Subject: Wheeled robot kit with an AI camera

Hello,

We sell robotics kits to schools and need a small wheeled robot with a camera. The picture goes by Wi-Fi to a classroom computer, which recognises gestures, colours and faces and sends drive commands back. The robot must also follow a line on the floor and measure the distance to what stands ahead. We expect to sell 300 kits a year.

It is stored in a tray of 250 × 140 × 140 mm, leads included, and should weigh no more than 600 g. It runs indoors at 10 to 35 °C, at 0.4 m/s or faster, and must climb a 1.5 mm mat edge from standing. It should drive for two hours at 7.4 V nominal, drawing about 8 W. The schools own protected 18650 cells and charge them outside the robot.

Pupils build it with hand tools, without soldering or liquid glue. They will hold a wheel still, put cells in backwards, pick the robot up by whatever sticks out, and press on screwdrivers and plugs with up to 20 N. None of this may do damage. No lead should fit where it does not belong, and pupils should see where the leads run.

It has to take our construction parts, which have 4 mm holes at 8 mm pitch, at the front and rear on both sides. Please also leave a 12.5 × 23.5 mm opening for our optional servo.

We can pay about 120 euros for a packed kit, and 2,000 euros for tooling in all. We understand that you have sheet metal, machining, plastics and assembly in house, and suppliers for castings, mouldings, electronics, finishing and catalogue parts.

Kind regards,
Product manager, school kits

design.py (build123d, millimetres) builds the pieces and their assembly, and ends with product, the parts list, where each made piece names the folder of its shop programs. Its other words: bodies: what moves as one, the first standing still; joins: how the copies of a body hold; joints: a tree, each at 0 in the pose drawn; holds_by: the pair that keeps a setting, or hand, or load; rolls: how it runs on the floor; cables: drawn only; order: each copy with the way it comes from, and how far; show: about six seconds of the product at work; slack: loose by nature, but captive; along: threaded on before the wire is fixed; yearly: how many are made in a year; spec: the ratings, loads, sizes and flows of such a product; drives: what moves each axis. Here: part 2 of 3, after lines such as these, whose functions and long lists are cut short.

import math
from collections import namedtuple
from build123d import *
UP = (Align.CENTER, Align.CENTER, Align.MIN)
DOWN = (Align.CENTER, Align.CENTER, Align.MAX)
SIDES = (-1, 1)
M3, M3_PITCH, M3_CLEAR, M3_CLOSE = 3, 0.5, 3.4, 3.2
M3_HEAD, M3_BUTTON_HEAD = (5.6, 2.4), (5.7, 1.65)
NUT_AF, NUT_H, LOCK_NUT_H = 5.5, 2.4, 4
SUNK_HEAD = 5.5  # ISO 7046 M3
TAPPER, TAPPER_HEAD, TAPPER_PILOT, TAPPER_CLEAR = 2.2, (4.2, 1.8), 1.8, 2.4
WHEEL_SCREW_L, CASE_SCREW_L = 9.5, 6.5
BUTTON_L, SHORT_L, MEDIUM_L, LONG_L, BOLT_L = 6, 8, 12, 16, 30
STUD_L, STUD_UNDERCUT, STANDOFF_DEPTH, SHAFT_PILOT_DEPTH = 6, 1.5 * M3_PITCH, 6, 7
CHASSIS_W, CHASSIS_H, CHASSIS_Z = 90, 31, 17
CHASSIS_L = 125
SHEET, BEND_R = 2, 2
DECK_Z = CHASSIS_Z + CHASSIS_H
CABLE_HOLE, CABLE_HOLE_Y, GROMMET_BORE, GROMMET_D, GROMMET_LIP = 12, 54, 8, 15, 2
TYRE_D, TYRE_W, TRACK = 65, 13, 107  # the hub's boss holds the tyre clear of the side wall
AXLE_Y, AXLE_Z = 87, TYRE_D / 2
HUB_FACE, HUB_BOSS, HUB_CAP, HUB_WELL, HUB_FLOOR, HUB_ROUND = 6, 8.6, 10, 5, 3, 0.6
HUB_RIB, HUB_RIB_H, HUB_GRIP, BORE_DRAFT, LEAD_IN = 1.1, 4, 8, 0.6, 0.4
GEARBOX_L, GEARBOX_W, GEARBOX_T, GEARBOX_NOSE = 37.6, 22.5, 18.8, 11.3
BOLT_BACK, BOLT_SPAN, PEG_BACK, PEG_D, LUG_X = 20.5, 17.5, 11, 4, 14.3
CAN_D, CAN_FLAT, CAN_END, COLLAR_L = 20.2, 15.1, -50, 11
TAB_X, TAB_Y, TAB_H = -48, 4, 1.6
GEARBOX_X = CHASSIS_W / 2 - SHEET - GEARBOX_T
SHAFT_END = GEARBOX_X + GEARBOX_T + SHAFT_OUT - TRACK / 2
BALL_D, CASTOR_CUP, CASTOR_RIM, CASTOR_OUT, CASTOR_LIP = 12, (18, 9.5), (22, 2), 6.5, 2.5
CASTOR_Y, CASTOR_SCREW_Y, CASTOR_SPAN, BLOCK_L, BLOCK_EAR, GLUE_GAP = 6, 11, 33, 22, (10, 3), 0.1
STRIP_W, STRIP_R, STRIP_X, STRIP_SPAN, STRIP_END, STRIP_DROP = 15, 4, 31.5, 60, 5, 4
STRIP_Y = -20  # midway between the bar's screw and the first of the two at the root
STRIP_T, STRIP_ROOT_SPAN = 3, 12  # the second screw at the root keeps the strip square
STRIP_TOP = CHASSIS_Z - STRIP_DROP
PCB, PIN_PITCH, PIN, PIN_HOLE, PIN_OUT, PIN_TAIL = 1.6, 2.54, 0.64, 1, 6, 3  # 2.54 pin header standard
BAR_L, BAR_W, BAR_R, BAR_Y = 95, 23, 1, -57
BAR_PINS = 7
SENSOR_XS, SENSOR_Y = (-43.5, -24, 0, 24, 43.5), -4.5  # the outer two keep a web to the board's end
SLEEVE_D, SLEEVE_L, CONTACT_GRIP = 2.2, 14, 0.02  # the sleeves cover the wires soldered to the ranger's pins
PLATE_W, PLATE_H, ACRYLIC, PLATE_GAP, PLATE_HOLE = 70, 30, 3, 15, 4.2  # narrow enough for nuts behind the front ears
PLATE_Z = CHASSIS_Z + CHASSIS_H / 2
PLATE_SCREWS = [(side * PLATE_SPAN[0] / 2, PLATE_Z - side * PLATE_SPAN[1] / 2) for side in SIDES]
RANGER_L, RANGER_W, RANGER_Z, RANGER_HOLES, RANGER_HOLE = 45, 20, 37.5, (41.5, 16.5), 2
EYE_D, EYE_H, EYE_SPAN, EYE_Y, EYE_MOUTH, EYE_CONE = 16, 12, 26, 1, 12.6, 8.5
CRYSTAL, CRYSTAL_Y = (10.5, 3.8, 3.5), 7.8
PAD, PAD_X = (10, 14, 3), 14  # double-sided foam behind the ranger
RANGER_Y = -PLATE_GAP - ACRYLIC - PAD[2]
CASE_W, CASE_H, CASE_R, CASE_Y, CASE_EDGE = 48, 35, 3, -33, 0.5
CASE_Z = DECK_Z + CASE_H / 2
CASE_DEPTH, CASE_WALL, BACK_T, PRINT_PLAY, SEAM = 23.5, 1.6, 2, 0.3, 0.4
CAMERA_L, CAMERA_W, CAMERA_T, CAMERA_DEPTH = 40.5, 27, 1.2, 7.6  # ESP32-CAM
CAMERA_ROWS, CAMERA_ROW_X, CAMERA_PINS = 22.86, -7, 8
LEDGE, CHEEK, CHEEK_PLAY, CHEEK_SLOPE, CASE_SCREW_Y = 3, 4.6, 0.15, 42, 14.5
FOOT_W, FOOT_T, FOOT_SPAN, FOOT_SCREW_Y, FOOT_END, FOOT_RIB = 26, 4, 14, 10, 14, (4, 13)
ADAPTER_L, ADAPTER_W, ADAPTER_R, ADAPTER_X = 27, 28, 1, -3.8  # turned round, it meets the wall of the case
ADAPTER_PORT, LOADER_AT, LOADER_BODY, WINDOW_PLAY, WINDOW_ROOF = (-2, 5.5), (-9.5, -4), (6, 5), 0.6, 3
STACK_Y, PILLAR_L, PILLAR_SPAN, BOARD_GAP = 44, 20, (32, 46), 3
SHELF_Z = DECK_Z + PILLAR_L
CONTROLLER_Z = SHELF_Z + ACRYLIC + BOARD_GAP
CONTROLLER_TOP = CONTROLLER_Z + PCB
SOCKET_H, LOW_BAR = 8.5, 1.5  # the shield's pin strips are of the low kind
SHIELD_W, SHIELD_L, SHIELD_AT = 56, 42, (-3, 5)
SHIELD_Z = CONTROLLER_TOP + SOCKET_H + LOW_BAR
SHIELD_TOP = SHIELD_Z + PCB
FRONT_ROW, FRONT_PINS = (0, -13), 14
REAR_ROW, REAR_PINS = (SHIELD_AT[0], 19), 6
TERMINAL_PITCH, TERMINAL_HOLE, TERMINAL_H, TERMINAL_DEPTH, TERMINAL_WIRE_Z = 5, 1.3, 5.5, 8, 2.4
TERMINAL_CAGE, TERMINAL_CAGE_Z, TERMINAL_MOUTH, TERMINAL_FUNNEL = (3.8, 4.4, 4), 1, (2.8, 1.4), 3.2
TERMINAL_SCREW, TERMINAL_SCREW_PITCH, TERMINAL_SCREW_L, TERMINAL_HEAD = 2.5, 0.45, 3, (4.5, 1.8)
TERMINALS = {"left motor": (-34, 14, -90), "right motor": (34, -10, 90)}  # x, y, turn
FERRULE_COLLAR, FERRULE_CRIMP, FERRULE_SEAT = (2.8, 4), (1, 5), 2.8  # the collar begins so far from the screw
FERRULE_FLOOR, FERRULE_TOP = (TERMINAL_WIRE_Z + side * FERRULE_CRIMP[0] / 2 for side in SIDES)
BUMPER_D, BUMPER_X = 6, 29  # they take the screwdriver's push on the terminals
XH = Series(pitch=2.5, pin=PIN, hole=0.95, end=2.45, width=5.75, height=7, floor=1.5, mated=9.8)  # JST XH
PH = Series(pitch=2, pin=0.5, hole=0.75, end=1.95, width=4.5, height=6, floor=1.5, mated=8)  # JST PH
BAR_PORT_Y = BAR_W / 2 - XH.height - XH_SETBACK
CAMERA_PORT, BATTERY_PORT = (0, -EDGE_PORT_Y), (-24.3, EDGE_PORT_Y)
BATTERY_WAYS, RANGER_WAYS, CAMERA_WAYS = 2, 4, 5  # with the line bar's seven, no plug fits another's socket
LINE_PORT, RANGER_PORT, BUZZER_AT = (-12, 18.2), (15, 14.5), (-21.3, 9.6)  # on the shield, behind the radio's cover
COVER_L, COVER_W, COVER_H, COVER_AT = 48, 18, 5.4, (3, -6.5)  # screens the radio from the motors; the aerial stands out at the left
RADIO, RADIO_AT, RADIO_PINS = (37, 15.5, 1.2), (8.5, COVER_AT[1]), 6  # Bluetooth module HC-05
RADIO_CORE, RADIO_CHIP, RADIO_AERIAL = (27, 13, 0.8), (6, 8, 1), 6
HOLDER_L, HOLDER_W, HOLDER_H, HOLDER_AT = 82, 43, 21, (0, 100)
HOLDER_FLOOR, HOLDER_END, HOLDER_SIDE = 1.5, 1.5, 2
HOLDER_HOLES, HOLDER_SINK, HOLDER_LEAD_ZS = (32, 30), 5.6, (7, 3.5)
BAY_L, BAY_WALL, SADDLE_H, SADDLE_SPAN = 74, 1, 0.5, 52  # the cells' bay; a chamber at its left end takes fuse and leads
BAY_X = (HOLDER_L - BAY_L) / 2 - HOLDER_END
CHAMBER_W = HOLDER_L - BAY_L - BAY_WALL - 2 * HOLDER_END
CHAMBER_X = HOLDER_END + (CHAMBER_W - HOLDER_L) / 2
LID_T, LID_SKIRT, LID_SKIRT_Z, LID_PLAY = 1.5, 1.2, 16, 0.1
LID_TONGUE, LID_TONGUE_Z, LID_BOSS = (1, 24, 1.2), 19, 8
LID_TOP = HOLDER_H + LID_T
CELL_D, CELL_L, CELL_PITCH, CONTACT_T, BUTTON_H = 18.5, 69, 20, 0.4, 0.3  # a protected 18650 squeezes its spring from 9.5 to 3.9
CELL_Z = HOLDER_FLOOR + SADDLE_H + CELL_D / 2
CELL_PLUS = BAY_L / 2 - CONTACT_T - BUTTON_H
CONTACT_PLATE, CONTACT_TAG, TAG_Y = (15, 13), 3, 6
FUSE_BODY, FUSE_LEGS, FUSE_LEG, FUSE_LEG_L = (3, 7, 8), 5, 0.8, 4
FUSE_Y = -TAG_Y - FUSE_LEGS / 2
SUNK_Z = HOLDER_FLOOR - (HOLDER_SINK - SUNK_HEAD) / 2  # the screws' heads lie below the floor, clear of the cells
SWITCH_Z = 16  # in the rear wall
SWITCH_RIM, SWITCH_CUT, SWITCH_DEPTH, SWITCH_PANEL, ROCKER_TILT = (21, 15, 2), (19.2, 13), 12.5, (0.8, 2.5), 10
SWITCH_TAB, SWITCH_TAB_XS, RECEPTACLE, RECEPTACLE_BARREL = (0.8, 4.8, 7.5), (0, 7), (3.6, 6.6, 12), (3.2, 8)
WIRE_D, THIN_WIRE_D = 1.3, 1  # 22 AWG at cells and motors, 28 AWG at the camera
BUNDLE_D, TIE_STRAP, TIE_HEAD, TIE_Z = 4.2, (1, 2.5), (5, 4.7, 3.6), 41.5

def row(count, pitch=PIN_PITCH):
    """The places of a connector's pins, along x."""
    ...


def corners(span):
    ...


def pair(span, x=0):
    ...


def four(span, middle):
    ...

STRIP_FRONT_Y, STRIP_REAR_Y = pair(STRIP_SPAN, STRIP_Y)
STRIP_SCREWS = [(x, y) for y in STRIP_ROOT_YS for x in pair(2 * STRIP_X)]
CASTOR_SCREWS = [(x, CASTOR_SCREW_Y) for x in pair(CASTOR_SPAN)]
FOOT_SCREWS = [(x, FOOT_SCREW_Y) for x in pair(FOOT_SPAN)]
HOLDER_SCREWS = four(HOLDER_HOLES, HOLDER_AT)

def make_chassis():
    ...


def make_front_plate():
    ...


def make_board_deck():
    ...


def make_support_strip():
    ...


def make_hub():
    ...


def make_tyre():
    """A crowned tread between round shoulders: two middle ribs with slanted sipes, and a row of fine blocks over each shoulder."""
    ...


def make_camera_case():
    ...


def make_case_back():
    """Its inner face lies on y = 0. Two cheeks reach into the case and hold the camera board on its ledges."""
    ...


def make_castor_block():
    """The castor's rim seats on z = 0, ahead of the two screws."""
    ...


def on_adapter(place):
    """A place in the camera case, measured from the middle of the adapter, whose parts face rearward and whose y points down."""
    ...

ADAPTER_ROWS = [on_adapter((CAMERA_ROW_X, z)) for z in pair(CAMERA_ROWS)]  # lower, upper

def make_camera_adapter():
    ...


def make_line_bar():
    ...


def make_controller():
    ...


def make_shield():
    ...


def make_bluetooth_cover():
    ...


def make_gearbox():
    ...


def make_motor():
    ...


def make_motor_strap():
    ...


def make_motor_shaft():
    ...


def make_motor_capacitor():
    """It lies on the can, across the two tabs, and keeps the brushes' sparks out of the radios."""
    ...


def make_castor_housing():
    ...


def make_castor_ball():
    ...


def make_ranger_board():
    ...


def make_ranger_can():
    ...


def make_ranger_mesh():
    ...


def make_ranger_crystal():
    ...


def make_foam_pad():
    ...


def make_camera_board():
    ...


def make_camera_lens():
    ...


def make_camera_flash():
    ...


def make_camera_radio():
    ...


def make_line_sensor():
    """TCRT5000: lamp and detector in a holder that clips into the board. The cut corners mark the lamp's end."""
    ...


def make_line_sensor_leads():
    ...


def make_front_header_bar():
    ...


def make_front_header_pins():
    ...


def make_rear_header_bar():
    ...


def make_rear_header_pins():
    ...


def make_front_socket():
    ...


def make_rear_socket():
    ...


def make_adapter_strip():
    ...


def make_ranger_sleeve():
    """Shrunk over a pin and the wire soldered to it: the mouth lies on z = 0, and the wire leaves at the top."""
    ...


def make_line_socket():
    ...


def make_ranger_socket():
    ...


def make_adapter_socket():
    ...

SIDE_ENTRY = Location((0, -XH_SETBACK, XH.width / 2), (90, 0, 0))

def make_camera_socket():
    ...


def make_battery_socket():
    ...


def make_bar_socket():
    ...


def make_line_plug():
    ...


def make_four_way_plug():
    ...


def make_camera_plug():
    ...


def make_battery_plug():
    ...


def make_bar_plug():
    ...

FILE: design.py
def make_terminal_housing():
    """The wires enter from -y. Dovetails on the ends let such blocks be strung together."""
    with BuildPart() as housing:
        Box(2 * TERMINAL_PITCH, TERMINAL_DEPTH, TERMINAL_H, align=UP)
        chamfer(housing.edges().filter_by(Axis.X).group_by(Axis.Z)[-1], 1.2)
        with BuildSketch():
            with Locations((TERMINAL_PITCH, 0)), GridLocations(1, TERMINAL_DEPTH / 2, 1, 2):
                Trapezoid(1.4, 0.8, 70, rotation=90)
        extrude(amount=TERMINAL_H - 1.2)
        with BuildSketch():
            with Locations((-TERMINAL_PITCH, 0)), GridLocations(1, TERMINAL_DEPTH / 2, 1, 2):
                Trapezoid(1.4, 0.8, 70, rotation=90)
        extrude(amount=TERMINAL_H - 1.2, mode=Mode.SUBTRACT)
        with row(2, TERMINAL_PITCH):
            with Locations((0, 0, TERMINAL_CAGE_Z)):
                Box(*TERMINAL_CAGE, align=UP, mode=Mode.SUBTRACT)
            with Locations((0, 0, TERMINAL_WIRE_Z)):
                Box(TERMINAL_FUNNEL, TERMINAL_DEPTH, TERMINAL_FUNNEL, align=(Align.CENTER, Align.MAX, Align.CENTER), mode=Mode.SUBTRACT)
                Cylinder(TERMINAL_SCREW / 2 + 0.2, TERMINAL_H, align=UP, mode=Mode.SUBTRACT)
            Hole(0.5)
    return housing.part


def make_terminal_clamps():
    """Two cages with a solder pin each; a screw through the roof presses the ferrule on the floor."""
    with BuildPart() as clamps:
        with row(2, TERMINAL_PITCH):
            with Locations((0, 0, TERMINAL_CAGE_Z)):
                Box(*TERMINAL_CAGE, align=UP)
                Cylinder(0.5, TERMINAL_CAGE_Z + PIN_TAIL + 0.5, align=DOWN)
            with Locations((0, 0, FERRULE_FLOOR)):
                Box(TERMINAL_MOUTH[0], TERMINAL_DEPTH, TERMINAL_MOUTH[1], align=UP, mode=Mode.SUBTRACT)
                Cylinder(TERMINAL_SCREW / 2, TERMINAL_H, align=UP, mode=Mode.SUBTRACT)
    return clamps.part


def make_terminal_screw():
    head_d, head_h = TERMINAL_HEAD
    with BuildPart() as screw:
        Cylinder(head_d / 2, head_h, align=UP)
        fillet(screw.edges().group_by(Axis.Z)[-1], head_h / 2)
        Cylinder(TERMINAL_SCREW / 2, TERMINAL_SCREW_L, align=DOWN)
        chamfer(screw.faces().sort_by(Axis.Z)[0].edges(), 0.2)
        with Locations((0, 0, head_h)):
            Box(0.6, head_d, head_h / 2, align=DOWN, mode=Mode.SUBTRACT)  # slot
    return screw.part


def make_ferrule():
    """Crimped square; the collar begins on z = 0, and the wire leaves at its top."""
    (collar_d, collar_l), (square, length) = FERRULE_COLLAR, FERRULE_CRIMP
    with BuildPart() as ferrule:
        Cylinder(collar_d / 2, collar_l, align=UP)
        chamfer(ferrule.edges().group_by(Axis.Z)[0], collar_d / 5)
        Box(square, square, length, align=DOWN)
        with Locations((0, 0, collar_l)):
            Hole(WIRE_D / 2 + 0.2, 0.75 * collar_l)
    return ferrule.part


RADIO_TIP = PIN_PITCH / 2 - RADIO[0]


def make_bluetooth_module():
    """It lies over the shield toward -x, on the header at its end; the aerial is printed at its tip."""
    with BuildPart() as module:
        with Locations((RADIO_TIP + RADIO[0] / 2, 0, LOW_BAR)):
            Box(*RADIO, align=UP)
        with Locations((RADIO_TIP + RADIO_CORE[0] / 2, 0, LOW_BAR + RADIO[2])):
            Box(*RADIO_CORE, align=UP)
            with Locations((RADIO_AERIAL / 2, 0, RADIO_CORE[2])), row(2, 1.5 * RADIO_CHIP[0]):
                Box(*RADIO_CHIP, align=UP)
        Box(PIN_PITCH, RADIO_PINS * PIN_PITCH, LOW_BAR, align=UP)
        with GridLocations(1, PIN_PITCH, 1, RADIO_PINS):
            Box(PIN, PIN, PIN_TAIL, align=DOWN)
    return module.part


# ------------------------------------------------------------------ bought: battery and switch
def make_battery_tray():
    """Its leads leave the chamber at the front."""
    room_w = HOLDER_W - 2 * HOLDER_SIDE
    with BuildPart() as tray:
        Box(HOLDER_L, HOLDER_W, HOLDER_H, align=UP)
        fillet(tray.edges().filter_by(Axis.Z), HOLDER_SIDE)
        with Locations((BAY_X, 0, HOLDER_FLOOR)):
            Box(BAY_L, room_w, HOLDER_H, align=UP, mode=Mode.SUBTRACT)  # two 18650 cells
            Box(BAY_L - 2 * CONTACT_T, 1.2, CELL_D / 2, align=UP)
            with row(2, SADDLE_SPAN):
                Box(1.5, room_w, SADDLE_H, align=UP)
        with Locations((CHAMBER_X, 0, HOLDER_FLOOR)):
            Box(CHAMBER_W, room_w, HOLDER_H, align=UP, mode=Mode.SUBTRACT)
        with Locations((CHAMBER_X, 0, HOLDER_H)):  # boss with a moulded-in nut for the lid's screw
            Box(CHAMBER_W, LID_BOSS, LID_BOSS, align=DOWN)
            Hole(M3 / 2, LID_BOSS)
        with Locations((HOLDER_L / 2, 0, LID_TONGUE_Z)):  # slot for the lid's tongue
            Box(2 * HOLDER_END, *[size + 2 * LID_PLAY for size in LID_TONGUE[1:]], mode=Mode.SUBTRACT)
        with Locations((0, 0, HOLDER_FLOOR)), corners(HOLDER_HOLES):
            CounterSinkHole(M3_CLOSE / 2, HOLDER_SINK / 2, counter_sink_angle=90)
        with Locations((BAY_X - (BAY_L + BAY_WALL) / 2, 0, HOLDER_LEAD_ZS[0])), GridLocations(1, 2 * TAG_Y, 1, 2):  # slots for the tags
            Box(BAY_WALL, CONTACT_TAG, CONTACT_T, mode=Mode.SUBTRACT)
        with Locations(*[Location((CHAMBER_X, -HOLDER_W / 2, z), (90, 0, 0)) for z in HOLDER_LEAD_ZS]):
            Hole(WIRE_D / 2 + 0.15, HOLDER_SIDE)
    return tray.part


def make_battery_lid():
    """A cap whose tongue hooks into the tray's right end; one screw holds its left end down."""
    lap, from_left = LID_PLAY + LID_SKIRT, (Align.MIN, Align.CENTER, Align.MIN)
    with BuildPart() as lid:
        with Locations((-HOLDER_L / 2, 0, LID_SKIRT_Z)):
            Box(HOLDER_L + lap, HOLDER_W + 2 * lap, LID_TOP - LID_SKIRT_Z, align=from_left)
            fillet(lid.edges().filter_by(Axis.Z).group_by(Axis.X)[-1], LID_SKIRT)
            chamfer(lid.faces().sort_by(Axis.Z)[-1].edges(), LEAD_IN)
            Box(HOLDER_L + LID_PLAY, HOLDER_W + 2 * LID_PLAY, HOLDER_H - LID_SKIRT_Z, align=from_left, mode=Mode.SUBTRACT)
        with Locations((HOLDER_L / 2 + LID_PLAY, 0, LID_TONGUE_Z)):
            Box(*LID_TONGUE, align=(Align.MAX, Align.CENTER, Align.CENTER))
        with Locations((CHAMBER_X, 0, LID_TOP)):
            Hole(M3_CLOSE / 2)
        with Locations((BAY_L / 3, 0, LID_TOP)), row(5, 2):  # grip for the thumb
            Box(0.8, 0.4 * HOLDER_W, 0.8, mode=Mode.SUBTRACT)
    return lid.part


def make_battery_contacts():
    """One plate links the cells at the right; the two at the left reach into the chamber with their tags."""
    plate_x, (plate_w, plate_h) = (BAY_L - CONTACT_T) / 2, CONTACT_PLATE
    length = plate_x + CELL_PLUS - CELL_L
    coil = Helix(pitch=length / 3, height=length, radius=5.5, cone_angle=-35)
    with BuildPart() as spring:
        with BuildSketch(Plane(coil @ 0, z_dir=coil % 0)):
            Circle(0.35)
        sweep(path=coil, is_frenet=True)
    with BuildPart() as contacts:
        with Locations((BAY_X, 0, CELL_Z)):
            with corners((2 * plate_x, CELL_PITCH)):
                Box(CONTACT_T, plate_w, plate_h)
            with Locations((plate_x, 0)):
                Box(CONTACT_T, CELL_PITCH, plate_h)
            for way in SIDES:
                with Locations(Location((way * CELL_PLUS, way * CELL_PITCH / 2), (0, way * 90, 0))):
                    Cylinder(3, BUTTON_H, align=UP)
                with Locations(Location((-way * (plate_x - CONTACT_T / 2), way * CELL_PITCH / 2), (0, way * 90, 0))):
                    add(spring.part)
        with Locations((BAY_X - BAY_L / 2, 0, HOLDER_LEAD_ZS[0])), GridLocations(1, 2 * TAG_Y, 1, 2):
            Box(BAY_WALL + 0.75 * CHAMBER_W, CONTACT_TAG, CONTACT_T, align=(Align.MAX, Align.CENTER, Align.CENTER))
    return contacts.part


def make_battery_fuse():
    """Its legs are bent flat on z = 0: one lies on the plus tag, the other takes the red lead."""
    with BuildPart() as fuse:
        with Locations((0, 0, FUSE_LEG_L)):
            Box(*FUSE_BODY, align=UP)
        fillet(fuse.edges(), 0.5)
        with GridLocations(1, FUSE_LEGS, 1, 2):
            Box(FUSE_LEG, FUSE_LEG, FUSE_LEG_L + 1, align=UP)
            Box(FUSE_BODY[0], FUSE_LEG, FUSE_LEG, align=UP)
    return fuse.part


def make_cell():
    with BuildPart() as cell:
        Cylinder(CELL_D / 2, CELL_L - 1.2, align=UP)
        chamfer(cell.edges().filter_by(GeomType.CIRCLE), 0.4)
        Cylinder(3.3, CELL_L, align=UP)
    return cell.part


def make_switch_housing():
    (length, width), rim_t, (thinnest, thickest) = SWITCH_CUT, SWITCH_RIM[2], SWITCH_PANEL
    with BuildPart() as housing:
        Box(*SWITCH_RIM, align=UP)
        fillet(housing.edges().filter_by(Axis.Z), 1)
        chamfer(housing.faces().sort_by(Axis.Z)[-1].edges(), 0.5)
        Box(length - 0.3, width - 0.3, SWITCH_DEPTH, align=DOWN)
        with BuildSketch(Plane.XZ):  # snap wedges at both ends; their slopes take every thickness of panel
            end = length / 2 - 0.2
            Polygon((end, -thinnest), (end, -0.65 * SWITCH_DEPTH), (end + 0.75, -thickest - 0.4), align=None)
            mirror(about=Plane.YZ)
        extrude(amount=0.22 * width, both=True)
        with Locations((0, 0, -4.6)):
            Box(length - 2.3, width - 1.7, SWITCH_DEPTH, align=UP, mode=Mode.SUBTRACT)
        with Locations((0, 0, rim_t / 2)):
            Cylinder(0.65, width - 0.8, rotation=(90, 0, 0), mode=Mode.SUBTRACT)
        with Locations(*[(x, 0, -SWITCH_DEPTH) for x in SWITCH_TAB_XS]):
            Box(*SWITCH_TAB, align=DOWN)
    return housing.part


def make_switch_rocker():
    (length, width), pivot = SWITCH_CUT, SWITCH_RIM[2] / 2
    radius, vee = length / 2 - 1.3, pivot + 0.3
    top = vee + radius * math.tan(math.radians(ROCKER_TILT))
    with BuildPart() as rocker:
        with BuildSketch(Plane.XZ):
            with Locations(Location((0, pivot), ROCKER_TILT)):
                Circle(radius)
                Polygon((0, vee), (-radius, top), (-radius, -2), (radius, -2), (radius, top), align=None, mode=Mode.INTERSECT)
        extrude(amount=width / 2 - 1, both=True)
        with Locations((0, 0, pivot)):
            Cylinder(0.6, width - 0.9, rotation=(90, 0, 0))
    return rocker.part


def make_receptacle():
    """Push-on receptacle, 4.8 x 0.8, in its sleeve; the mouth lies on z = 0, and the wire leaves toward -z."""
    (thick, wide, long), (barrel_d, barrel_l) = SWITCH_TAB, RECEPTACLE_BARREL
    with BuildPart() as receptacle:
        Box(*RECEPTACLE, align=DOWN)
        fillet(receptacle.edges().filter_by(Axis.Z), 1)
        with Locations((0, 0, -RECEPTACLE[2])):
            Cylinder(barrel_d / 2, barrel_l, align=DOWN)
        Box(thick - CONTACT_GRIP, wide + 0.2, long + 0.5, align=DOWN, mode=Mode.SUBTRACT)
    return receptacle.part


def make_grommet():
    """The top of the sheet lies on z = 0."""
    with BuildPart() as grommet:
        with Locations((0, 0, 0), (0, 0, -SHEET - GROMMET_LIP)):
            Cylinder(GROMMET_D / 2, GROMMET_LIP, align=UP)
        fillet(grommet.edges().filter_by(GeomType.CIRCLE), 0.8)
        Cylinder(CABLE_HOLE / 2, SHEET, align=DOWN)
        Hole(GROMMET_BORE / 2)
    return grommet.part


def make_cable_tie():
    """Drawn round the six leads, which run along y; its head is too wide to pass the grommet."""
    radius, (thick, wide), (head_l, _, head_h) = BUNDLE_D / 2, TIE_STRAP, TIE_HEAD
    with BuildPart() as tie:
        with Locations((-radius - thick / 2, 0, -radius - head_h / 2)):
            Box(*TIE_HEAD)
            fillet(tie.edges().filter_by(Axis.Z), head_l / 5)
            fillet(tie.faces().sort_by(Axis.Z)[0].edges(), thick / 3)
            Box(2 * thick, wide + 0.6, head_h, mode=Mode.SUBTRACT)
            Box(thick, wide, head_h)  # the tail, cut flush
        with BuildSketch(Plane.XZ):
            Circle(radius + thick)
            Rectangle(radius + thick, radius + thick, align=Align.MAX)
            Circle(radius, mode=Mode.SUBTRACT)
            Rectangle(radius, radius, align=Align.MAX, mode=Mode.SUBTRACT)
        extrude(amount=wide / 2, both=True)
    return tie.part


# ------------------------------------------------------------------ bought: fasteners
def cross_recess(head_d):
    """A cross recess under z = 0."""
    with BuildPart() as recess:
        Cone(0.1 * head_d, 0.29 * head_d, 0.3 * head_d, align=DOWN)
        with BuildSketch():
            for turn in (0, 90):
                Rectangle(head_d, 0.14 * head_d, rotation=turn)
        extrude(amount=-head_d, mode=Mode.INTERSECT)
    return recess.part


def pan_screw(d, length, head, point=None):
    head_d, head_h = head
    with BuildPart() as screw:
        Cylinder(head_d / 2, head_h, align=UP)
        fillet(screw.edges().filter_by(GeomType.CIRCLE).sort_by(Axis.Z)[-1], 0.5 * head_h)
        Cylinder(d / 2, length - (point or 0), align=DOWN)
        if point:
            with Locations((0, 0, -length)):
                Cone(0.2, d / 2, point, align=UP)
        else:
            chamfer(screw.faces().sort_by(Axis.Z)[0].edges(), 0.35)
        with Locations((0, 0, head_h)):
            add(cross_recess(head_d), mode=Mode.SUBTRACT)
    return screw.part


def make_short_screw():
    return pan_screw(M3, SHORT_L, M3_HEAD)


def make_medium_screw():
    return pan_screw(M3, MEDIUM_L, M3_HEAD)


def make_strip_screw():
    return pan_screw(M3, LONG_L, M3_HEAD)


def make_motor_bolt():
    return pan_screw(M3, BOLT_L, M3_HEAD)


def make_wheel_screw():
    return pan_screw(TAPPER, WHEEL_SCREW_L, TAPPER_HEAD, point=0.8 * TAPPER)


def make_case_screw():
    return pan_screw(TAPPER, CASE_SCREW_L, TAPPER_HEAD, point=0.8 * TAPPER)


def make_button_screw():
    head_d, head_h = M3_BUTTON_HEAD
    with BuildPart() as screw:
        Cylinder(head_d / 2, head_h, align=UP)
        fillet(screw.edges().filter_by(GeomType.CIRCLE).sort_by(Axis.Z)[-1], head_h - 0.1)
        Cylinder(M3 / 2, BUTTON_L, align=DOWN)
        chamfer(screw.faces().sort_by(Axis.Z)[0].edges(), 0.35)
        with BuildSketch(Plane.XY.offset(head_h)):
            RegularPolygon(1, 6, major_radius=False)
        extrude(amount=-1, mode=Mode.SUBTRACT)
    return screw.part


def make_sunk_screw():
    with BuildPart() as screw:
        Cone(M3 / 2, SUNK_HEAD / 2, (SUNK_HEAD - M3) / 2, align=DOWN)
        Cylinder(M3 / 2, SHORT_L, align=DOWN)
        chamfer(screw.faces().sort_by(Axis.Z)[0].edges(), 0.35)
        add(cross_recess(SUNK_HEAD), mode=Mode.SUBTRACT)
    return screw.part


def hexagon(length, bore=None, turn=0):
    """A length of 5.5 hexagon bar with turned ends."""
    with BuildPart() as bar:
        Cylinder(0.59 * NUT_AF, length, align=UP)
        chamfer(bar.edges().filter_by(GeomType.CIRCLE), 0.44)
        with BuildSketch():
            RegularPolygon(NUT_AF / 2, 6, major_radius=False, rotation=turn)
        extrude(amount=length, mode=Mode.INTERSECT)
        if bore:
            Hole(bore / 2)
    return bar.part


def make_nut():
    return hexagon(NUT_H, M3)


def make_lock_nut():
    with BuildPart() as nut:
        add(hexagon(NUT_H))
        with Locations((0, 0, NUT_H)):
            Cone(2.6, 2.2, LOCK_NUT_H - NUT_H, align=UP)  # holds the nylon ring
        Hole(M3 / 2)
    return nut.part


def make_strip_spacer():
    return hexagon(STRIP_DROP, M3_CLOSE, turn=30)


def make_pillar():
    return hexagon(PILLAR_L, M3, turn=30)


def make_plate_standoff():
    with BuildPart() as standoff:
        add(hexagon(PLATE_GAP, turn=30))
        Cylinder(M3 / 2 - 0.65 * M3_PITCH, STUD_UNDERCUT, align=DOWN)
        with Locations((0, 0, -STUD_UNDERCUT)):
            Cylinder(M3 / 2, STUD_L - STUD_UNDERCUT, align=DOWN)
        chamfer(standoff.faces().sort_by(Axis.Z)[0].edges(), 0.3)
        with Locations((0, 0, PLATE_GAP)):
            Hole(M3 / 2, STANDOFF_DEPTH)
    return standoff.part


def make_bumper():
    with BuildPart() as bumper:
        Cylinder(BUMPER_D / 2, BOARD_GAP, align=UP)
        fillet(bumper.edges().group_by(Axis.Z)[-1], BOARD_GAP / 4)
    return bumper.part


def make_board_spacer():
    with BuildPart() as spacer:
        Cylinder(3, BOARD_GAP, align=UP)
        Hole(M3_CLOSE / 2)
    return spacer.part


# ------------------------------------------------------------------ places in the robot
RIGHT, LEFT, REAR, FRONT, ABOVE, BELOW = (1, 0, 0), (-1, 0, 0), (0, 1, 0), (0, -1, 0), (0, 0, 1), (0, 0, -1)


def facing(way, x, y, z):
    """A place whose z axis points that way."""
    return Plane((x, y, z), x_dir=REAR if way[0] else RIGHT, z_dir=way).location


def outward(side, x, y=AXLE_Y, z=AXLE_Z):
    return facing((side, 0, 0), side * x, y, z)


def on_controller(x, y, turn=0):
    return Location((x, STACK_Y + y, CONTROLLER_TOP), turn)


def over_shield(x, y, turn=0):
    return Location((SHIELD_AT[0] + x, STACK_Y + SHIELD_AT[1] + y, SHIELD_TOP), turn)


PILLARS = four(PILLAR_SPAN, (0, STACK_Y))
MOTOR_BOLTS = [(side, AXLE_Y - BOLT_BACK, z) for side in SIDES for z in pair(BOLT_SPAN, AXLE_Z)]
MOTORS = [outward(side, GEARBOX_X) for side in SIDES]
WHEELS = [outward(side, TRACK / 2) for side in SIDES]
CASTOR = Location((0, CASTOR_Y, CASTOR_OUT))
HOLDER = Location((*HOLDER_AT, DECK_Z))
FUSE = HOLDER * Location((CHAMBER_X, FUSE_Y, HOLDER_LEAD_ZS[0] + CONTACT_T / 2))
SWITCH = facing(REAR, 0, CHASSIS_L, CHASSIS_Z + SWITCH_Z)
RECEPTACLES = [SWITCH * Location((x, 0, -SWITCH_DEPTH)) for x in SWITCH_TAB_XS]
RANGER = facing(FRONT, 0, RANGER_Y, RANGER_Z)
CAMERA = facing(FRONT, 0, CASE_Y + CAMERA_DEPTH, CASE_Z)
SENSORS = [facing(BELOW, x, BAR_Y + SENSOR_Y, STRIP_TOP) for x in SENSOR_XS]
BAR_SOCKET = Location((0, BAR_Y + BAR_PORT_Y, STRIP_TOP + PCB), 180)
BAR_PLUG = BAR_SOCKET * SIDE_ENTRY
RANGER_PINS = facing(BELOW, 0, RANGER_Y + PIN_PITCH / 2, RANGER_Z - RANGER_W / 2)
ADAPTER = facing(REAR, ADAPTER_X, CASE_Y + CAMERA_DEPTH + CAMERA_T + PIN_PITCH + SOCKET_H, CASE_Z)
ADAPTER_SOCKET = ADAPTER * Location((*on_adapter(ADAPTER_PORT), PCB))
LINE_SOCKET, RANGER_SOCKET = over_shield(*LINE_PORT, 180), over_shield(*RANGER_PORT, 90)
CAMERA_SOCKET, BATTERY_SOCKET = on_controller(*CAMERA_PORT), on_controller(*BATTERY_PORT, 180)
CAMERA_PLUG, BATTERY_PLUG = CAMERA_SOCKET * SIDE_ENTRY, BATTERY_SOCKET * SIDE_ENTRY
TERMINAL = {name: on_controller(*place) for name, place in TERMINALS.items()}
FERRULES = {name: [place * facing(FRONT, x, -FERRULE_SEAT, TERMINAL_WIRE_Z) for x in pair(TERMINAL_PITCH)] for name, place in TERMINAL.items()}

FRONT_HEADER, REAR_HEADER = (facing(BELOW, x, STACK_Y + y, SHIELD_Z) for x, y in (FRONT_ROW, REAR_ROW))

if __name__ == "__main__":
    short_screw, medium_screw, strip_screw, motor_bolt = make_short_screw(), make_medium_screw(), make_strip_screw(), make_motor_bolt()
    sunk_screw, nut, pillar, standoff = make_sunk_screw(), make_nut(), make_pillar(), make_plate_standoff()
    button_screw, wheel_screw, case_screw, lock_nut = make_button_screw(), make_wheel_screw(), make_case_screw(), make_lock_nut()
    capacitor, receptacle, ferrule, terminal_screw, bumper = make_motor_capacitor(), make_receptacle(), make_ferrule(), make_terminal_screw(), make_bumper()
    strip, strip_spacer, board_spacer, hub, tyre = make_support_strip(), make_strip_spacer(), make_board_spacer(), make_hub(), make_tyre()
    gearbox, motor, strap, shaft = make_gearbox(), make_motor(), make_motor_strap(), make_motor_shaft()
    can, mesh, pad, cell, sleeve = make_ranger_can(), make_ranger_mesh(), make_foam_pad(), make_cell(), make_ranger_sleeve()
    sensor, sensor_leads = make_line_sensor(), make_line_sensor_leads()
    terminal, clamps, adapter_strip, camera_plug = make_terminal_housing(), make_terminal_clamps(), make_adapter_strip(), make_camera_plug()
    assembly = Compound(children=[
        Location((0, 0, CHASSIS_Z)) * make_chassis(),  # Chassis-1
        *[Location((x, y, CHASSIS_Z + SHEET)) * lock_nut for x, y in CASTOR_SCREWS + STRIP_SCREWS],  # Flange nut
        *[facing(BELOW, x, y, DECK_Z - SHEET) * lock_nut for x, y in FOOT_SCREWS],  # Foot nut
        *[facing(BELOW, x, y, DECK_Z - SHEET) * nut for x, y in HOLDER_SCREWS],  # Holder nut
        Location((0, CABLE_HOLE_Y, DECK_Z)) * make_grommet(),  # Grommet-1
        Location((0, CABLE_HOLE_Y, TIE_Z), (-90, 0, 0)) * make_cable_tie(),  # Cable tie-1
        *[place * gearbox for place in MOTORS],  # Gearbox
        *[place * motor for place in MOTORS],  # Motor
        *[place * strap for place in MOTORS],  # Motor strap
        *[place * shaft for place in MOTORS],  # Motor shaft
        *[place * capacitor for place in MOTORS],  # Motor capacitor
        *[outward(side, CHASSIS_W / 2, y, z) * motor_bolt for side, y, z in MOTOR_BOLTS],  # Motor bolt
        *[facing((-side, 0, 0), side * GEARBOX_X, y, z) * lock_nut for side, y, z in MOTOR_BOLTS],  # Motor nut
        *[place * hub for place in WHEELS],  # Hub
        *[place * tyre for place in WHEELS],  # Tyre
        *[place * Location((0, 0, SHAFT_END + HUB_FLOOR)) * wheel_screw for place in WHEELS],  # Wheel screw
        CASTOR * make_castor_block(),  # Castor block-1
        CASTOR * make_castor_housing(),  # Castor housing-1
        CASTOR * make_castor_ball(),  # Castor ball-1
        *[facing(BELOW, x, y, CHASSIS_Z - BLOCK_EAR[1]) * medium_screw for x, y in CASTOR_SCREWS],  # Castor screw
        *[Location((x, STRIP_Y, STRIP_TOP - STRIP_T), 90) * strip for x in pair(2 * STRIP_X)],  # Support strip
        *[Location((x, y, STRIP_TOP)) * strip_spacer for x, y in STRIP_SCREWS],  # Strip spacer
        *[facing(BELOW, x, y, STRIP_TOP - STRIP_T) * strip_screw for x, y in STRIP_SCREWS],  # Strip screw
        Location((0, BAR_Y, STRIP_TOP)) * make_line_bar(),  # Line bar-1
        *[place * sensor for place in SENSORS],  # Line sensor
        *[place * sensor_leads for place in SENSORS],  # Line sensor leads
        BAR_SOCKET * make_bar_socket(),  # Bar socket-1
        BAR_PLUG * make_bar_plug(),  # Bar plug-1
        *[facing(BELOW, x, STRIP_FRONT_Y, STRIP_TOP - STRIP_T) * medium_screw for x in pair(2 * STRIP_X)],  # Bar screw
        *[Location((x, STRIP_FRONT_Y, STRIP_TOP + PCB)) * nut for x in pair(2 * STRIP_X)],  # Bar nut
        *[facing(FRONT, x, 0, z) * standoff for x, z in PLATE_SCREWS],  # Plate standoff
        *[facing(REAR, x, SHEET, z) * nut for x, z in PLATE_SCREWS],  # Standoff nut
        facing(FRONT, 0, -PLATE_GAP, PLATE_Z) * make_front_plate(),  # Front plate-1
        *[facing(FRONT, x, -PLATE_GAP - ACRYLIC, z) * short_screw for x, z in PLATE_SCREWS],  # Plate screw
        *[facing(FRONT, x, -PLATE_GAP - ACRYLIC, RANGER_Z) * pad for x in pair(2 * PAD_X)],  # Foam pad
        RANGER * make_ranger_board(),  # Ranger board-1
        *[RANGER * Location((x, EYE_Y, PCB)) * can for x in pair(EYE_SPAN)],  # Ranger can
        *[RANGER * Location((x, EYE_Y, PCB)) * mesh for x in pair(EYE_SPAN)],  # Ranger mesh
        RANGER * Location((0, CRYSTAL_Y, PCB)) * make_ranger_crystal(),  # Ranger crystal-1
        *[RANGER_PINS * Location((x, 0, 0)) * sleeve for x in (*pair(PIN_PITCH), *pair(3 * PIN_PITCH))],  # Ranger sleeve
        Location((0, CASE_Y, CASE_Z)) * make_camera_case(),  # Camera case-1
        Location((0, CASE_Y + CASE_DEPTH, CASE_Z)) * make_case_back(),  # Case back-1
        *[outward(side, CASE_W / 2, CASE_Y + CASE_SCREW_Y, CASE_Z) * case_screw for side in SIDES],  # Case screw
        CAMERA * make_camera_board(),  # Camera board-1
        CAMERA * make_camera_lens(),  # Camera lens-1
        CAMERA * make_camera_flash(),  # Camera flash-1
        CAMERA * make_camera_radio(),  # Camera radio-1
        ADAPTER * make_camera_adapter(),  # Camera adapter-1
        *[ADAPTER * Location(place, (180, 0, 0)) * adapter_strip for place in ADAPTER_ROWS],  # Adapter strip
        ADAPTER_SOCKET * make_adapter_socket(),  # Adapter socket-1
        *[Location((x, y, DECK_Z + FOOT_T)) * medium_screw for x, y in FOOT_SCREWS],  # Foot screw
        *[Location((x, y, DECK_Z)) * pillar for x, y in PILLARS],  # Pillar
        *[facing(BELOW, x, y, DECK_Z - SHEET) * button_screw for x, y in PILLARS],  # Pillar screw
        Location((0, STACK_Y, SHELF_Z)) * make_board_deck(),  # Board deck-1
        *[Location((x, y, SHELF_Z + ACRYLIC)) * board_spacer for x, y in PILLARS],  # Board spacer
        *[Location((math.copysign(BUMPER_X, x), STACK_Y + y, SHELF_Z + ACRYLIC)) * bumper for x, y, _ in TERMINALS.values()],  # Bumper
        Location((0, STACK_Y, CONTROLLER_Z)) * make_controller(),  # Controller-1
        *[Location((x, y, CONTROLLER_TOP)) * medium_screw for x, y in PILLARS],  # Board screw
        *[place * terminal for place in TERMINAL.values()],  # Terminal housing
        *[place * clamps for place in TERMINAL.values()],  # Terminal clamps
        *[place * ferrule for places in FERRULES.values() for place in places],  # Ferrule
        *[place * Location((x, 0, FERRULE_TOP + TERMINAL_SCREW_L)) * terminal_screw for place in TERMINAL.values() for x in pair(TERMINAL_PITCH)],  # Terminal screw
        on_controller(*FRONT_ROW) * make_front_socket(),  # Front socket-1
        on_controller(*REAR_ROW) * make_rear_socket(),  # Rear socket-1
        CAMERA_SOCKET * make_camera_socket(),  # Camera socket-1
        BATTERY_SOCKET * make_battery_socket(),  # Battery socket-1
        Location((SHIELD_AT[0], STACK_Y + SHIELD_AT[1], SHIELD_Z)) * make_shield(),  # Shield-1
        FRONT_HEADER * make_front_header_bar(),  # Front header bar-1
        FRONT_HEADER * make_front_header_pins(),  # Front header pins-1
        REAR_HEADER * make_rear_header_bar(),  # Rear header bar-1
        REAR_HEADER * make_rear_header_pins(),  # Rear header pins-1
        over_shield(*RADIO_AT) * make_bluetooth_module(),  # Bluetooth module-1
        over_shield(*COVER_AT) * make_bluetooth_cover(),  # Bluetooth cover-1
        LINE_SOCKET * make_line_socket(),  # Line socket-1
        RANGER_SOCKET * make_ranger_socket(),  # Ranger socket-1
        LINE_SOCKET * make_line_plug(),  # Line plug-1
        RANGER_SOCKET * make_four_way_plug(),  # Four-way plug-1
        *[place * camera_plug for place in (ADAPTER_SOCKET, CAMERA_PLUG)],  # Camera plug
        BATTERY_PLUG * make_battery_plug(),  # Battery plug-1
        HOLDER * make_battery_tray(),  # Battery tray-1
        HOLDER * make_battery_contacts(),  # Battery contacts-1
        FUSE * make_battery_fuse(),  # Battery fuse-1
        HOLDER * make_battery_lid(),  # Battery lid-1
        HOLDER * Location((CHAMBER_X, 0, LID_TOP)) * short_screw,  # Lid screw-1
        *[HOLDER * outward(way, way * BAY_X + CELL_PLUS - CELL_L, way * CELL_PITCH / 2, CELL_Z) * cell for way in SIDES],  # Cell
        *[Location((x, y, DECK_Z + SUNK_Z)) * sunk_screw for x, y in HOLDER_SCREWS],  # Holder screw
        SWITCH * make_switch_housing(),  # Switch housing-1
        SWITCH * make_switch_rocker(),  # Switch rocker-1
        *[place * receptacle for place in RECEPTACLES],  # Receptacle
    ])


# ------------------------------------------------------------------ cables
def point(place, *at):
    return tuple((place * Location(at)).position)


def wire(finish, points, leaves, enters, d=WIRE_D):
    """One insulated wire through the points; between its ends it heads midway between the way from the point before and the way to the point after."""
    path = [Vector(p) for p in points]
    ways = [Vector(leaves), *[(b - a).normalized() + (c - b).normalized() for a, b, c in zip(path, path[1:], path[2:])], Vector(enters)]
    return {"d": d, "finish": f"{finish} plastic",
            "through": [["frame", [round(v, 2) for v in p], [round(v, 3) for v in way.normalized()]] for p, way in zip(path, ways)]}


def ribbon(finishes, stations, leaves, enters, d=WIRE_D):
    """Wires side by side; each station gives the places of the first and the last wire."""
    shares = [k / (len(finishes) - 1) for k in range(len(finishes))]
    return [wire(finish, [Vector(a) + (Vector(b) - Vector(a)) * share for a, b in stations], leaves, enters, d) for finish, share in zip(finishes, shares)]


def plug_ends(place, count, pitch, height):
    return [point(place, x, 0, height) for x in pair((count - 1) * pitch)]


def terminal_ends(name):
    return [point(place, 0, 0, FERRULE_COLLAR[1] / 3) for place in FERRULES[name]]


def motor_tabs(place):
    return sorted((point(place, TAB_X, y, (GEARBOX_T - CAN_FLAT) / 2 - TAB_H) for y in pair(2 * TAB_Y)), key=lambda p: p[2])


PURPLE, BLUE, GREEN, YELLOW, ORANGE, RED = "#7a4fb0", "#2858b8", "#2f9a50", "#f2d020", "#f08020", "#d8282c"
BROWN, BLACK, GREY, WHITE, AMBER = "#6a2c20", "#181818", "#909090", "#f0f0f0", "#f0b040"

# Both sensor leads climb behind the clear plate, run back under the board deck, and arch over into the shield.
LINE_RIBBON = ribbon([PURPLE, BLUE, GREEN, YELLOW, ORANGE, RED, BROWN], [
    plug_ends(BAR_PLUG, BAR_PINS, XH.pitch, XH.mated)[::-1],
    [(-10, -26, 16), (1.5, -25, 16.5)],
    [(-16, -22, 13.5), (-8, -22.5, 15.5)],
    [(-21, -15, 16), (-13.5, -16, 15.5)],
    [(-26, -10, 25), (-19.5, -9, 27.5)],
    [(-34, -8, 41), (-28.5, -4, 41)],
    [(-35, -6, 53), (-28.5, -3, 52)],
    [(-26, 0, 65), (-23, 2, 58)],
    [(-6, 9, 66), (-12, 12, 61.5)],
    [(-3, 28, 64), (-11, 28, 64)],
    [(-3, 65, 63), (-11, 65, 63)],
    [(-3, 72.8, 70), (-11, 72.8, 70)],
    [(-9, 77, 92), (-17, 77, 92)],
    [(-12.5, 80, 112), (-20.5, 80, 112)],
    [(-12.5, 73.5, 119.5), (-20.3, 73.5, 119.5)],
    [(-12, 67.2, 111), (-20, 67.2, 111)],
    plug_ends(LINE_SOCKET, BAR_PINS, PH.pitch, PH.mated)], REAR, BELOW)

RANGER_LEAD = ribbon([RED, BLACK, GREY, WHITE], [
    plug_ends(RANGER_PINS, RANGER_WAYS, PIN_PITCH, SLEEVE_L),
    [(4, -17, 6.5), (7, -14, 8.5)],
    [(14.5, -12, 15), (12, -8.5, 16)],
    [(19, -11, 28), (16, -7, 28)],
    [(25.5, -10, 43), (22.5, -6, 43)],
    [(26, -7, 54), (23, -4, 53)],
    [(16, 2, 65), (17, 4, 61)],
    [(2, 14, 65), (5.5, 15, 63)],
    [(-1.5, 30, 64), (2.5, 30, 64)],
    [(-1.5, 65, 63), (2.5, 65, 63)],
    [(-1.5, 72.8, 70), (2.5, 72.8, 70)],
    [(-10, 82, 98), (-6, 82, 98)],
    [(-7, 80, 115), (-3.5, 81, 114)],
    [(1.5, 70, 121.5), (2, 73.5, 120)],
    [(7.5, 61, 110), (9, 66, 111)],
    plug_ends(RANGER_SOCKET, RANGER_WAYS, PH.pitch, PH.mated)], BELOW, BELOW)

# The camera's lead runs pin to pin, with a loop of slack for pulling either plug.
CAMERA_LEADS = ribbon([RED, BLUE, GREEN, BLACK, BLACK], [
    plug_ends(ADAPTER_SOCKET, CAMERA_WAYS, XH.pitch, XH.mated),
    [(-7, 2, 73.5), (3, 2, 73.5)],
    [(-6, 1, 83), (4, 1, 83)],
    [(-5.5, 4.5, 85), (4.5, 4.5, 85)],
    [(-5, 10.5, 80), (5, 10.5, 80)],
    plug_ends(CAMERA_PLUG, CAMERA_WAYS, XH.pitch, XH.mated)], REAR, REAR, THIN_WIRE_D)


def through_deck(k):
    """The way up through tie and grommet of the k-th of the six leads."""
    x, y = BUNDLE_D / 3 * math.cos(k * math.pi / 3), CABLE_HOLE_Y + BUNDLE_D / 3 * math.sin(k * math.pi / 3)
    return [(x, y, TIE_Z - 4), (x, y, TIE_Z + 2), (x, y, DECK_Z + GROMMET_LIP)]


# The motor leads rise through the middle of the deck, and loop round the board deck to the terminals.
MOTOR_LEADS = [
    *ribbon([AMBER, WHITE], [
        motor_tabs(MOTORS[1]),
        [(13, 42, 28), (14, 44, 33)],
        [(4, 49, 30), (6, 52, 31)],
        *zip(through_deck(5), through_deck(0)),
        [(6, 48.5, 56.5), (7, 50.5, 56.5)],
        [(30, 33, 56), (30, 35, 56.5)],
        [(40.2, 19, 68), (40, 21.5, 67.5)],
        [(40.5, 16, 81), (39.8, 18.5, 81)],
        [(37.5, 22, 89.5), (38, 26, 88)],
        [(41, 30, 85.5), (41, 35, 85.5)],
        [(43.5, 31.5, 80.5), (43.5, 36.5, 80.5)],
        terminal_ends("right motor")], LEFT, LEFT),
    *ribbon([RED, BROWN], [
        motor_tabs(MOTORS[0]),
        [(-13, 42, 28), (-14, 44, 33)],
        [(-4, 49, 30), (-6, 52, 31)],
        *zip(through_deck(4), through_deck(3)),
        [(-6, 48.5, 55.5), (-7, 50.5, 55.5)],
        [(-30, 40, 55), (-30, 42, 55.5)],
        [(-40, 41.5, 68), (-40, 43.5, 67.5)],
        [(-39.5, 39.5, 83), (-39.5, 42, 83)],
        [(-38.5, 45, 89.5), (-38, 49, 89)],
        [(-41, 54, 85.5), (-41, 59, 85.5)],
        [(-43.5, 55.5, 80.5), (-43.5, 60.5, 80.5)],
        terminal_ends("left motor")[::-1]], RIGHT, RIGHT)]

SWITCH_ENDS = [point(place, 0, 0, -RECEPTACLE[2] - RECEPTACLE_BARREL[1]) for place in RECEPTACLES]
BATTERY_PLUS, BATTERY_MINUS = plug_ends(BATTERY_PLUG, BATTERY_WAYS, XH.pitch, XH.mated)
RED_EXIT, BLACK_EXIT = ([point(HOLDER, CHAMBER_X, y, z) for y in pair(2 * HOLDER_SIDE, (HOLDER_SIDE - HOLDER_W) / 2)[::-1]] for z in HOLDER_LEAD_ZS)
FUSE_END, MINUS_TAG = point(FUSE, 0, -FUSE_LEGS / 2, 0), point(HOLDER, CHAMBER_X, TAG_Y, HOLDER_LEAD_ZS[0] - WIRE_D / 2)
BATTERY_LEADS = [
    wire(RED, [FUSE_END, *RED_EXIT, (-35, 69, 55), (-22, 61, 56), (-8, 58, 59), *through_deck(1)[::-1], (3, 62, 31), (7, 80, 32), SWITCH_ENDS[1]], FRONT, REAR),
    wire(RED, [SWITCH_ENDS[0], (0, 80, 32), (-0.5, 62, 31), *through_deck(2), (-7, 55, 56), (-22, 58, 59), (-32, 68, 61), (-34, 75.3, 69), (-33, 83, 77),
               (-27.5, 88, 78.5), (-23, 82, 78.5), BATTERY_PLUS], FRONT, FRONT),
    wire(BLACK, [MINUS_TAG, point(HOLDER, CHAMBER_X, -TAG_Y, HOLDER_LEAD_ZS[1]), *BLACK_EXIT, (-39, 69, 52), (-40, 64.5, 57.5), (-38.5, 69, 63),
                 (-36.5, 75.3, 69), (-35, 81, 75), (-30, 85, 77), (-25.6, 80, 78.5), BATTERY_MINUS], FRONT, FRONT)]


# ------------------------------------------------------------------ product
def copies(name, count):
    return [f"{name}-{k + 1}" for k in range(count)]


def bought(name, material, finish, grams, **more):
    return {"bought": name, "material": material, "finish": finish, "grams": grams, **more}


def thread(male, start, end, d=M3, pitch=M3_PITCH):
    return {"male": male, "d": d, "pitch": pitch, "from": [0, 0, start], "to": [0, 0, end]}


def put(names, way=None, travel=30, path=None):
    step = {"put": [names] if isinstance(names, str) else names}
    if path:
        return {**step, "path": path}
    return {**step, "from": way, "travel": travel} if way else step


def motor_unit(k):
    return [f"{name}-{k}" for name in ("Gearbox", "Motor", "Motor strap", "Motor shaft")]


GEARMOTOR = "TT gear motor 1:48, 3-6 V, 200 rpm, shaft and peg on one side"
WHEEL = f"wheel {TYRE_D} x {TYRE_W} for TT gear motor, bore 5.4 x 3.7, ABS hub with rubber tyre"
BALL_CASTOR = "ball castor 12, press-in 18, steel ball in an ABS cup, 2 kg"
HC_SR04 = "ultrasonic ranger module HC-SR04, 5 V 15 mA"
ESP32_CAM = "camera module ESP32-CAM with OV2640, 5 V 0.3 A"
TCRT5000 = "reflective optical sensor TCRT5000"
TERMINAL_BLOCK = "screw terminal, low type with open screws, 2 poles, 5 mm pitch, 10 A"
BATTERY_HOLDER = f"battery holder with screwed lid 2 x 18650, {HOLDER_L} x {HOLDER_W} x {LID_TOP}, 22 AWG leads, 7.4 V 3 A"
ROCKER_SWITCH = "rectangular rocker switch 21 x 15, cut-out 19.2 x 13, 1-pole, 10 A"
FRONT_PIN_HEADER, REAR_PIN_HEADER = (f"low pin strip, {count} ways, 2.54 mm pitch, 3 A" for count in (FRONT_PINS, REAR_PINS))
CONTROLLER_SOCKETS = ["Front socket-1", "Rear socket-1", "Camera socket-1", "Battery socket-1"]
FLANGE_NUT_WAY = [[0, 0, 9], [0, 25, 0], [0, 0, -40]]
RANGER_UNIT = ["Ranger board-1", *copies("Ranger can", 2), *copies("Ranger mesh", 2), "Ranger crystal-1"]
CAMERA_UNIT = ["Camera board-1", "Camera lens-1", "Camera flash-1", "Camera radio-1"]

product = {
    "name": "AI camera wheeled robot kit",
    "yearly": 300,
    "pieces": {
        "Chassis": {"folder": "chassis", "material": "aluminium 5052-H32", "finish": "#0f78b4 anodised aluminium"},
        "Support strip": {"folder": "support_strip", "material": "aluminium 5052-H32", "finish": "#33444f anodised aluminium"},
        "Front plate": {"folder": "front_plate", "material": "acrylic", "finish": "clear"},
        "Board deck": {"folder": "board_deck", "material": "acrylic", "finish": "clear"},
        "Camera case": {"folder": "camera_case", "material": "ABS", "finish": "#f6f0ee plastic"},  # the camera's board nears 80 C with its flash lit
        "Case back": {"folder": "case_back", "material": "ABS", "finish": "#f6f0ee plastic"},
        "Castor block": {"folder": "castor_block", "material": "PLA", "finish": "#f6f0ee plastic"},
        "Line bar": {"folder": "line_bar", "material": "FR4", "finish": "#14288c plastic"},
        "Controller": {"folder": "controller", "material": "FR4", "finish": "#14288c plastic"},
        "Shield": {"folder": "shield", "material": "FR4", "finish": "black plastic"},
        "Camera adapter": {"folder": "camera_adapter", "material": "FR4", "finish": "black plastic"},
        "Bluetooth cover": {"folder": "bluetooth_cover", "material": "nickel silver", "finish": "nickel"},
        "Hub": bought(WHEEL, "abs", "black plastic", 8.7),
        "Tyre": bought(WHEEL, "rubber", "black rubber", 8.4),
        "Gearbox": bought(GEARMOTOR, "abs", "yellow plastic", 11),
        "Motor": bought(GEARMOTOR, "zinc steel", "zinc steel", 17),
        "Motor strap": bought(GEARMOTOR, "pc", "clear", 0.4, flexible=True),
        "Motor shaft": bought(GEARMOTOR, "nylon", "white plastic", 0.8),
        "Motor capacitor": bought("ceramic disc capacitor 100 nF, 50 V", "ceramic", "#d08030 plastic", 0.15),
        "Castor housing": bought(BALL_CASTOR, "abs", "white plastic", 2.6),
        "Castor ball": bought(BALL_CASTOR, "bearing steel", "chrome", 7.1),
        "Ranger board": bought(HC_SR04, "FR4", "#0c1c48 plastic", 4),
        "Ranger can": bought(HC_SR04, "aluminium", "aluminium", 1.8),
        "Ranger mesh": bought(HC_SR04, "steel", "black paint", 0.2),
        "Ranger crystal": bought(HC_SR04, "steel", "nickel", 0.5),
        "Foam pad": bought("double-sided foam tape pad 10 x 14 x 3", "foam", "black foam", 0.05),
        "Camera board": bought(ESP32_CAM, "FR4", "black plastic", 6),
        "Camera lens": bought(ESP32_CAM, "pc", "#100c10 plastic", 1),
        "Camera flash": bought(ESP32_CAM, "silicone", "#e0a010 plastic", 0.05),
        "Camera radio": bought(ESP32_CAM, "steel", "nickel", 2.5),
        "Line sensor": bought(TCRT5000, "pc", "black plastic", 0.25),
        "Line sensor leads": bought(TCRT5000, "brass", "tin", 0.05),
        "Bar socket": bought("JST XH socket S7B-XH-A, side entry, 3 A", "pa66", "white plastic", 0.65),
        "Front header bar": bought(FRONT_PIN_HEADER, "pbt", "black plastic", 0.28),
        "Front header pins": bought(FRONT_PIN_HEADER, "brass", "tin", 0.56),
        "Rear header bar": bought(REAR_PIN_HEADER, "pbt", "black plastic", 0.12),
        "Rear header pins": bought(REAR_PIN_HEADER, "brass", "tin", 0.24),
        "Front socket": bought(f"socket strip, {FRONT_PINS} ways, 2.54 mm pitch, 3 A, with keying peg", "pbt", "black plastic", 0.6),
        "Rear socket": bought(f"socket strip, {REAR_PINS} ways, 2.54 mm pitch, 3 A, with keying pegs", "pbt", "black plastic", 0.26),
        "Adapter strip": bought(f"socket strip, {CAMERA_PINS} ways, 2.54 mm pitch, 3 A", "pbt", "black plastic", 0.35),
        "Bar plug": bought("JST XH plug XHP-7, crimped", "pa66", "white plastic", 0.6),
        "Ranger sleeve": bought(f"heat-shrink sleeve 2.4, {SLEEVE_L} long", "pvc", "black plastic", 0.05),
        "Line socket": bought("JST PH socket B7B-PH-K, 2 A", "pa66", "white plastic", 0.35),
        "Ranger socket": bought("JST PH socket B4B-PH-K, 2 A", "pa66", "white plastic", 0.2),
        "Camera socket": bought("JST XH socket S5B-XH-A, side entry, 3 A", "pa66", "white plastic", 0.5),
        "Adapter socket": bought("JST XH socket B5B-XH-A, 3 A", "pa66", "white plastic", 0.45),
        "Battery socket": bought("JST XH socket S2B-XH-A, side entry, 3 A", "pa66", "white plastic", 0.25),
        "Line plug": bought("JST PH plug PHR-7, crimped", "pa66", "white plastic", 0.4),
        "Four-way plug": bought("JST PH plug PHR-4, crimped", "pa66", "white plastic", 0.25),
        "Camera plug": bought("JST XH plug XHP-5, crimped", "pa66", "white plastic", 0.45),
        "Battery plug": bought("JST XH plug XHP-2, crimped", "pa66", "white plastic", 0.2),
        "Terminal housing": bought(TERMINAL_BLOCK, "pa66", "green plastic", 0.5),
        "Terminal clamps": bought(TERMINAL_BLOCK, "brass", "tin", 0.85, threads=[
            {**thread(False, 0, 0, TERMINAL_SCREW, TERMINAL_SCREW_PITCH), "from": [x, 0, TERMINAL_CAGE_Z + TERMINAL_CAGE[2]],
             "to": [x, 0, FERRULE_FLOOR + TERMINAL_MOUTH[1]]} for x in pair(TERMINAL_PITCH)]),
        "Terminal screw": bought(f"slotted screw M2.5 x {TERMINAL_SCREW_L} of the terminal", "steel", "nickel", 0.3,
                                 threads=[thread(True, 0, -TERMINAL_SCREW_L, TERMINAL_SCREW, TERMINAL_SCREW_PITCH)]),
        "Ferrule": bought("insulated wire-end ferrule 0.34 mm2, crimped", "pp, copper", "#c8343c plastic", 0.05),
        "Bluetooth module": bought("Bluetooth serial module HC-05, 5 V 40 mA", "FR4", "#202428 plastic", 3.2),
        "Battery tray": bought(BATTERY_HOLDER, "abs", "white plastic", 16.5,
                               threads=[{**thread(False, 0, 0), "from": [CHAMBER_X, 0, HOLDER_H], "to": [CHAMBER_X, 0, HOLDER_H - LID_BOSS]}]),
        "Battery lid": bought(f"lid of the {BATTERY_HOLDER}", "abs", "#3868d0 plastic", 7.2),
        "Battery fuse": bought("resettable PTC fuse MF-RG300, 16 V, holds 3 A, trips at 5.1 A", "epoxy", "#e0b020 plastic", 0.4),
        "Battery contacts": bought(BATTERY_HOLDER, "spring steel, nickel plated", "nickel", 1.3, flexible=True),
        "Cell": bought("protected lithium-ion cell 18650, 3.7 V 2600 mAh, 5 A, charged outside the robot", "steel", "#3060c0 plastic", 47),
        "Switch housing": bought(ROCKER_SWITCH, "pa66", "black plastic", 3),
        "Switch rocker": bought(ROCKER_SWITCH, "pa66", "black plastic", 1),
        "Receptacle": bought("insulated push-on receptacle 4.8 x 0.8, crimped", "pvc, brass", "red plastic", 0.7),
        "Grommet": bought("rubber grommet for a 12 mm hole, 12 x 8, 2 mm panel", "rubber", "black rubber", 0.95, flexible=True),
        "Cable tie": bought("cable tie 2.5 x 100, nylon, 80 N", "pa66", "natural white nylon", 0.3, flexible=True),
        "Pillar": bought("hexagon standoff M3 x 20, female-female, 5.5 across flats, brass", "brass", "brass", 3.52,
                         threads=[thread(False, 0, PILLAR_L / 2), thread(False, PILLAR_L, PILLAR_L / 2)]),
        "Plate standoff": bought("male-female hexagon standoff M3 x 15 + 6, 5.5 across flats, brass", "brass", "brass", 3.34,
                                 threads=[thread(True, -STUD_UNDERCUT, -STUD_L), thread(False, PLATE_GAP, PLATE_GAP - STANDOFF_DEPTH)]),
        "Strip spacer": bought("hexagon spacer 4 long, bore 3.2, 5.5 across flats, brass", "brass", "brass", 0.6),
        "Bumper": bought(f"self-adhesive bumper {BUMPER_D} x {BOARD_GAP}, hard polyurethane", "polyurethane", "grey plastic", 0.1),
        "Board spacer": bought("round spacer M3 x 3, bore 3.2, outside 6, nylon", "pa6", "white plastic", 0.07),
        **{f"{name} screw": {"bought": f"ISO7045 M3x{SHORT_L}", "finish": "nickel"} for name in ("Plate", "Lid")},
        **{f"{name} screw": {"bought": f"ISO7045 M3x{MEDIUM_L}", "finish": "nickel"} for name in ("Castor", "Foot", "Bar", "Board")},
        "Strip screw": {"bought": f"ISO7045 M3x{LONG_L}", "finish": "nickel"},
        **{f"{name} nut": {"bought": "ISO4032 M3", "finish": "nickel"} for name in ("Bar", "Standoff", "Holder")},
        **{f"{name} nut": {"bought": "ISO10511 M3", "finish": "nickel"} for name in ("Flange", "Foot", "Motor")},
        "Pillar screw": {"bought": f"ISO7380 M3x{BUTTON_L}", "finish": "nickel"},  # low heads let the gearmotors slide out beneath them
        "Motor bolt": {"bought": f"ISO7045 M3x{BOLT_L}", "finish": "nickel"},
        "Holder screw": bought(f"nylon countersunk screw ISO 7046 M3 x {SHORT_L}", "pa66", "white plastic", 0.08,  # no metal lies under the cells
                               threads=[thread(True, (M3 - SUNK_HEAD) / 2, -SHORT_L)]),
        "Wheel screw": {"bought": f"TAPPING {TAPPER}x{WHEEL_SCREW_L}"},
        "Case screw": {"bought": f"TAPPING {TAPPER}x{CASE_SCREW_L}", "finish": "blackened steel"},
    },
    "bodies": {
        "frame": ["Chassis-1"],
        "left wheel": ["Motor shaft-1", "Hub-1", "Tyre-1", "Wheel screw-1"],
        "right wheel": ["Motor shaft-2", "Hub-2", "Tyre-2", "Wheel screw-2"],
        "ball": ["Castor ball-1"],
        "rocker": ["Switch rocker-1"],
    },
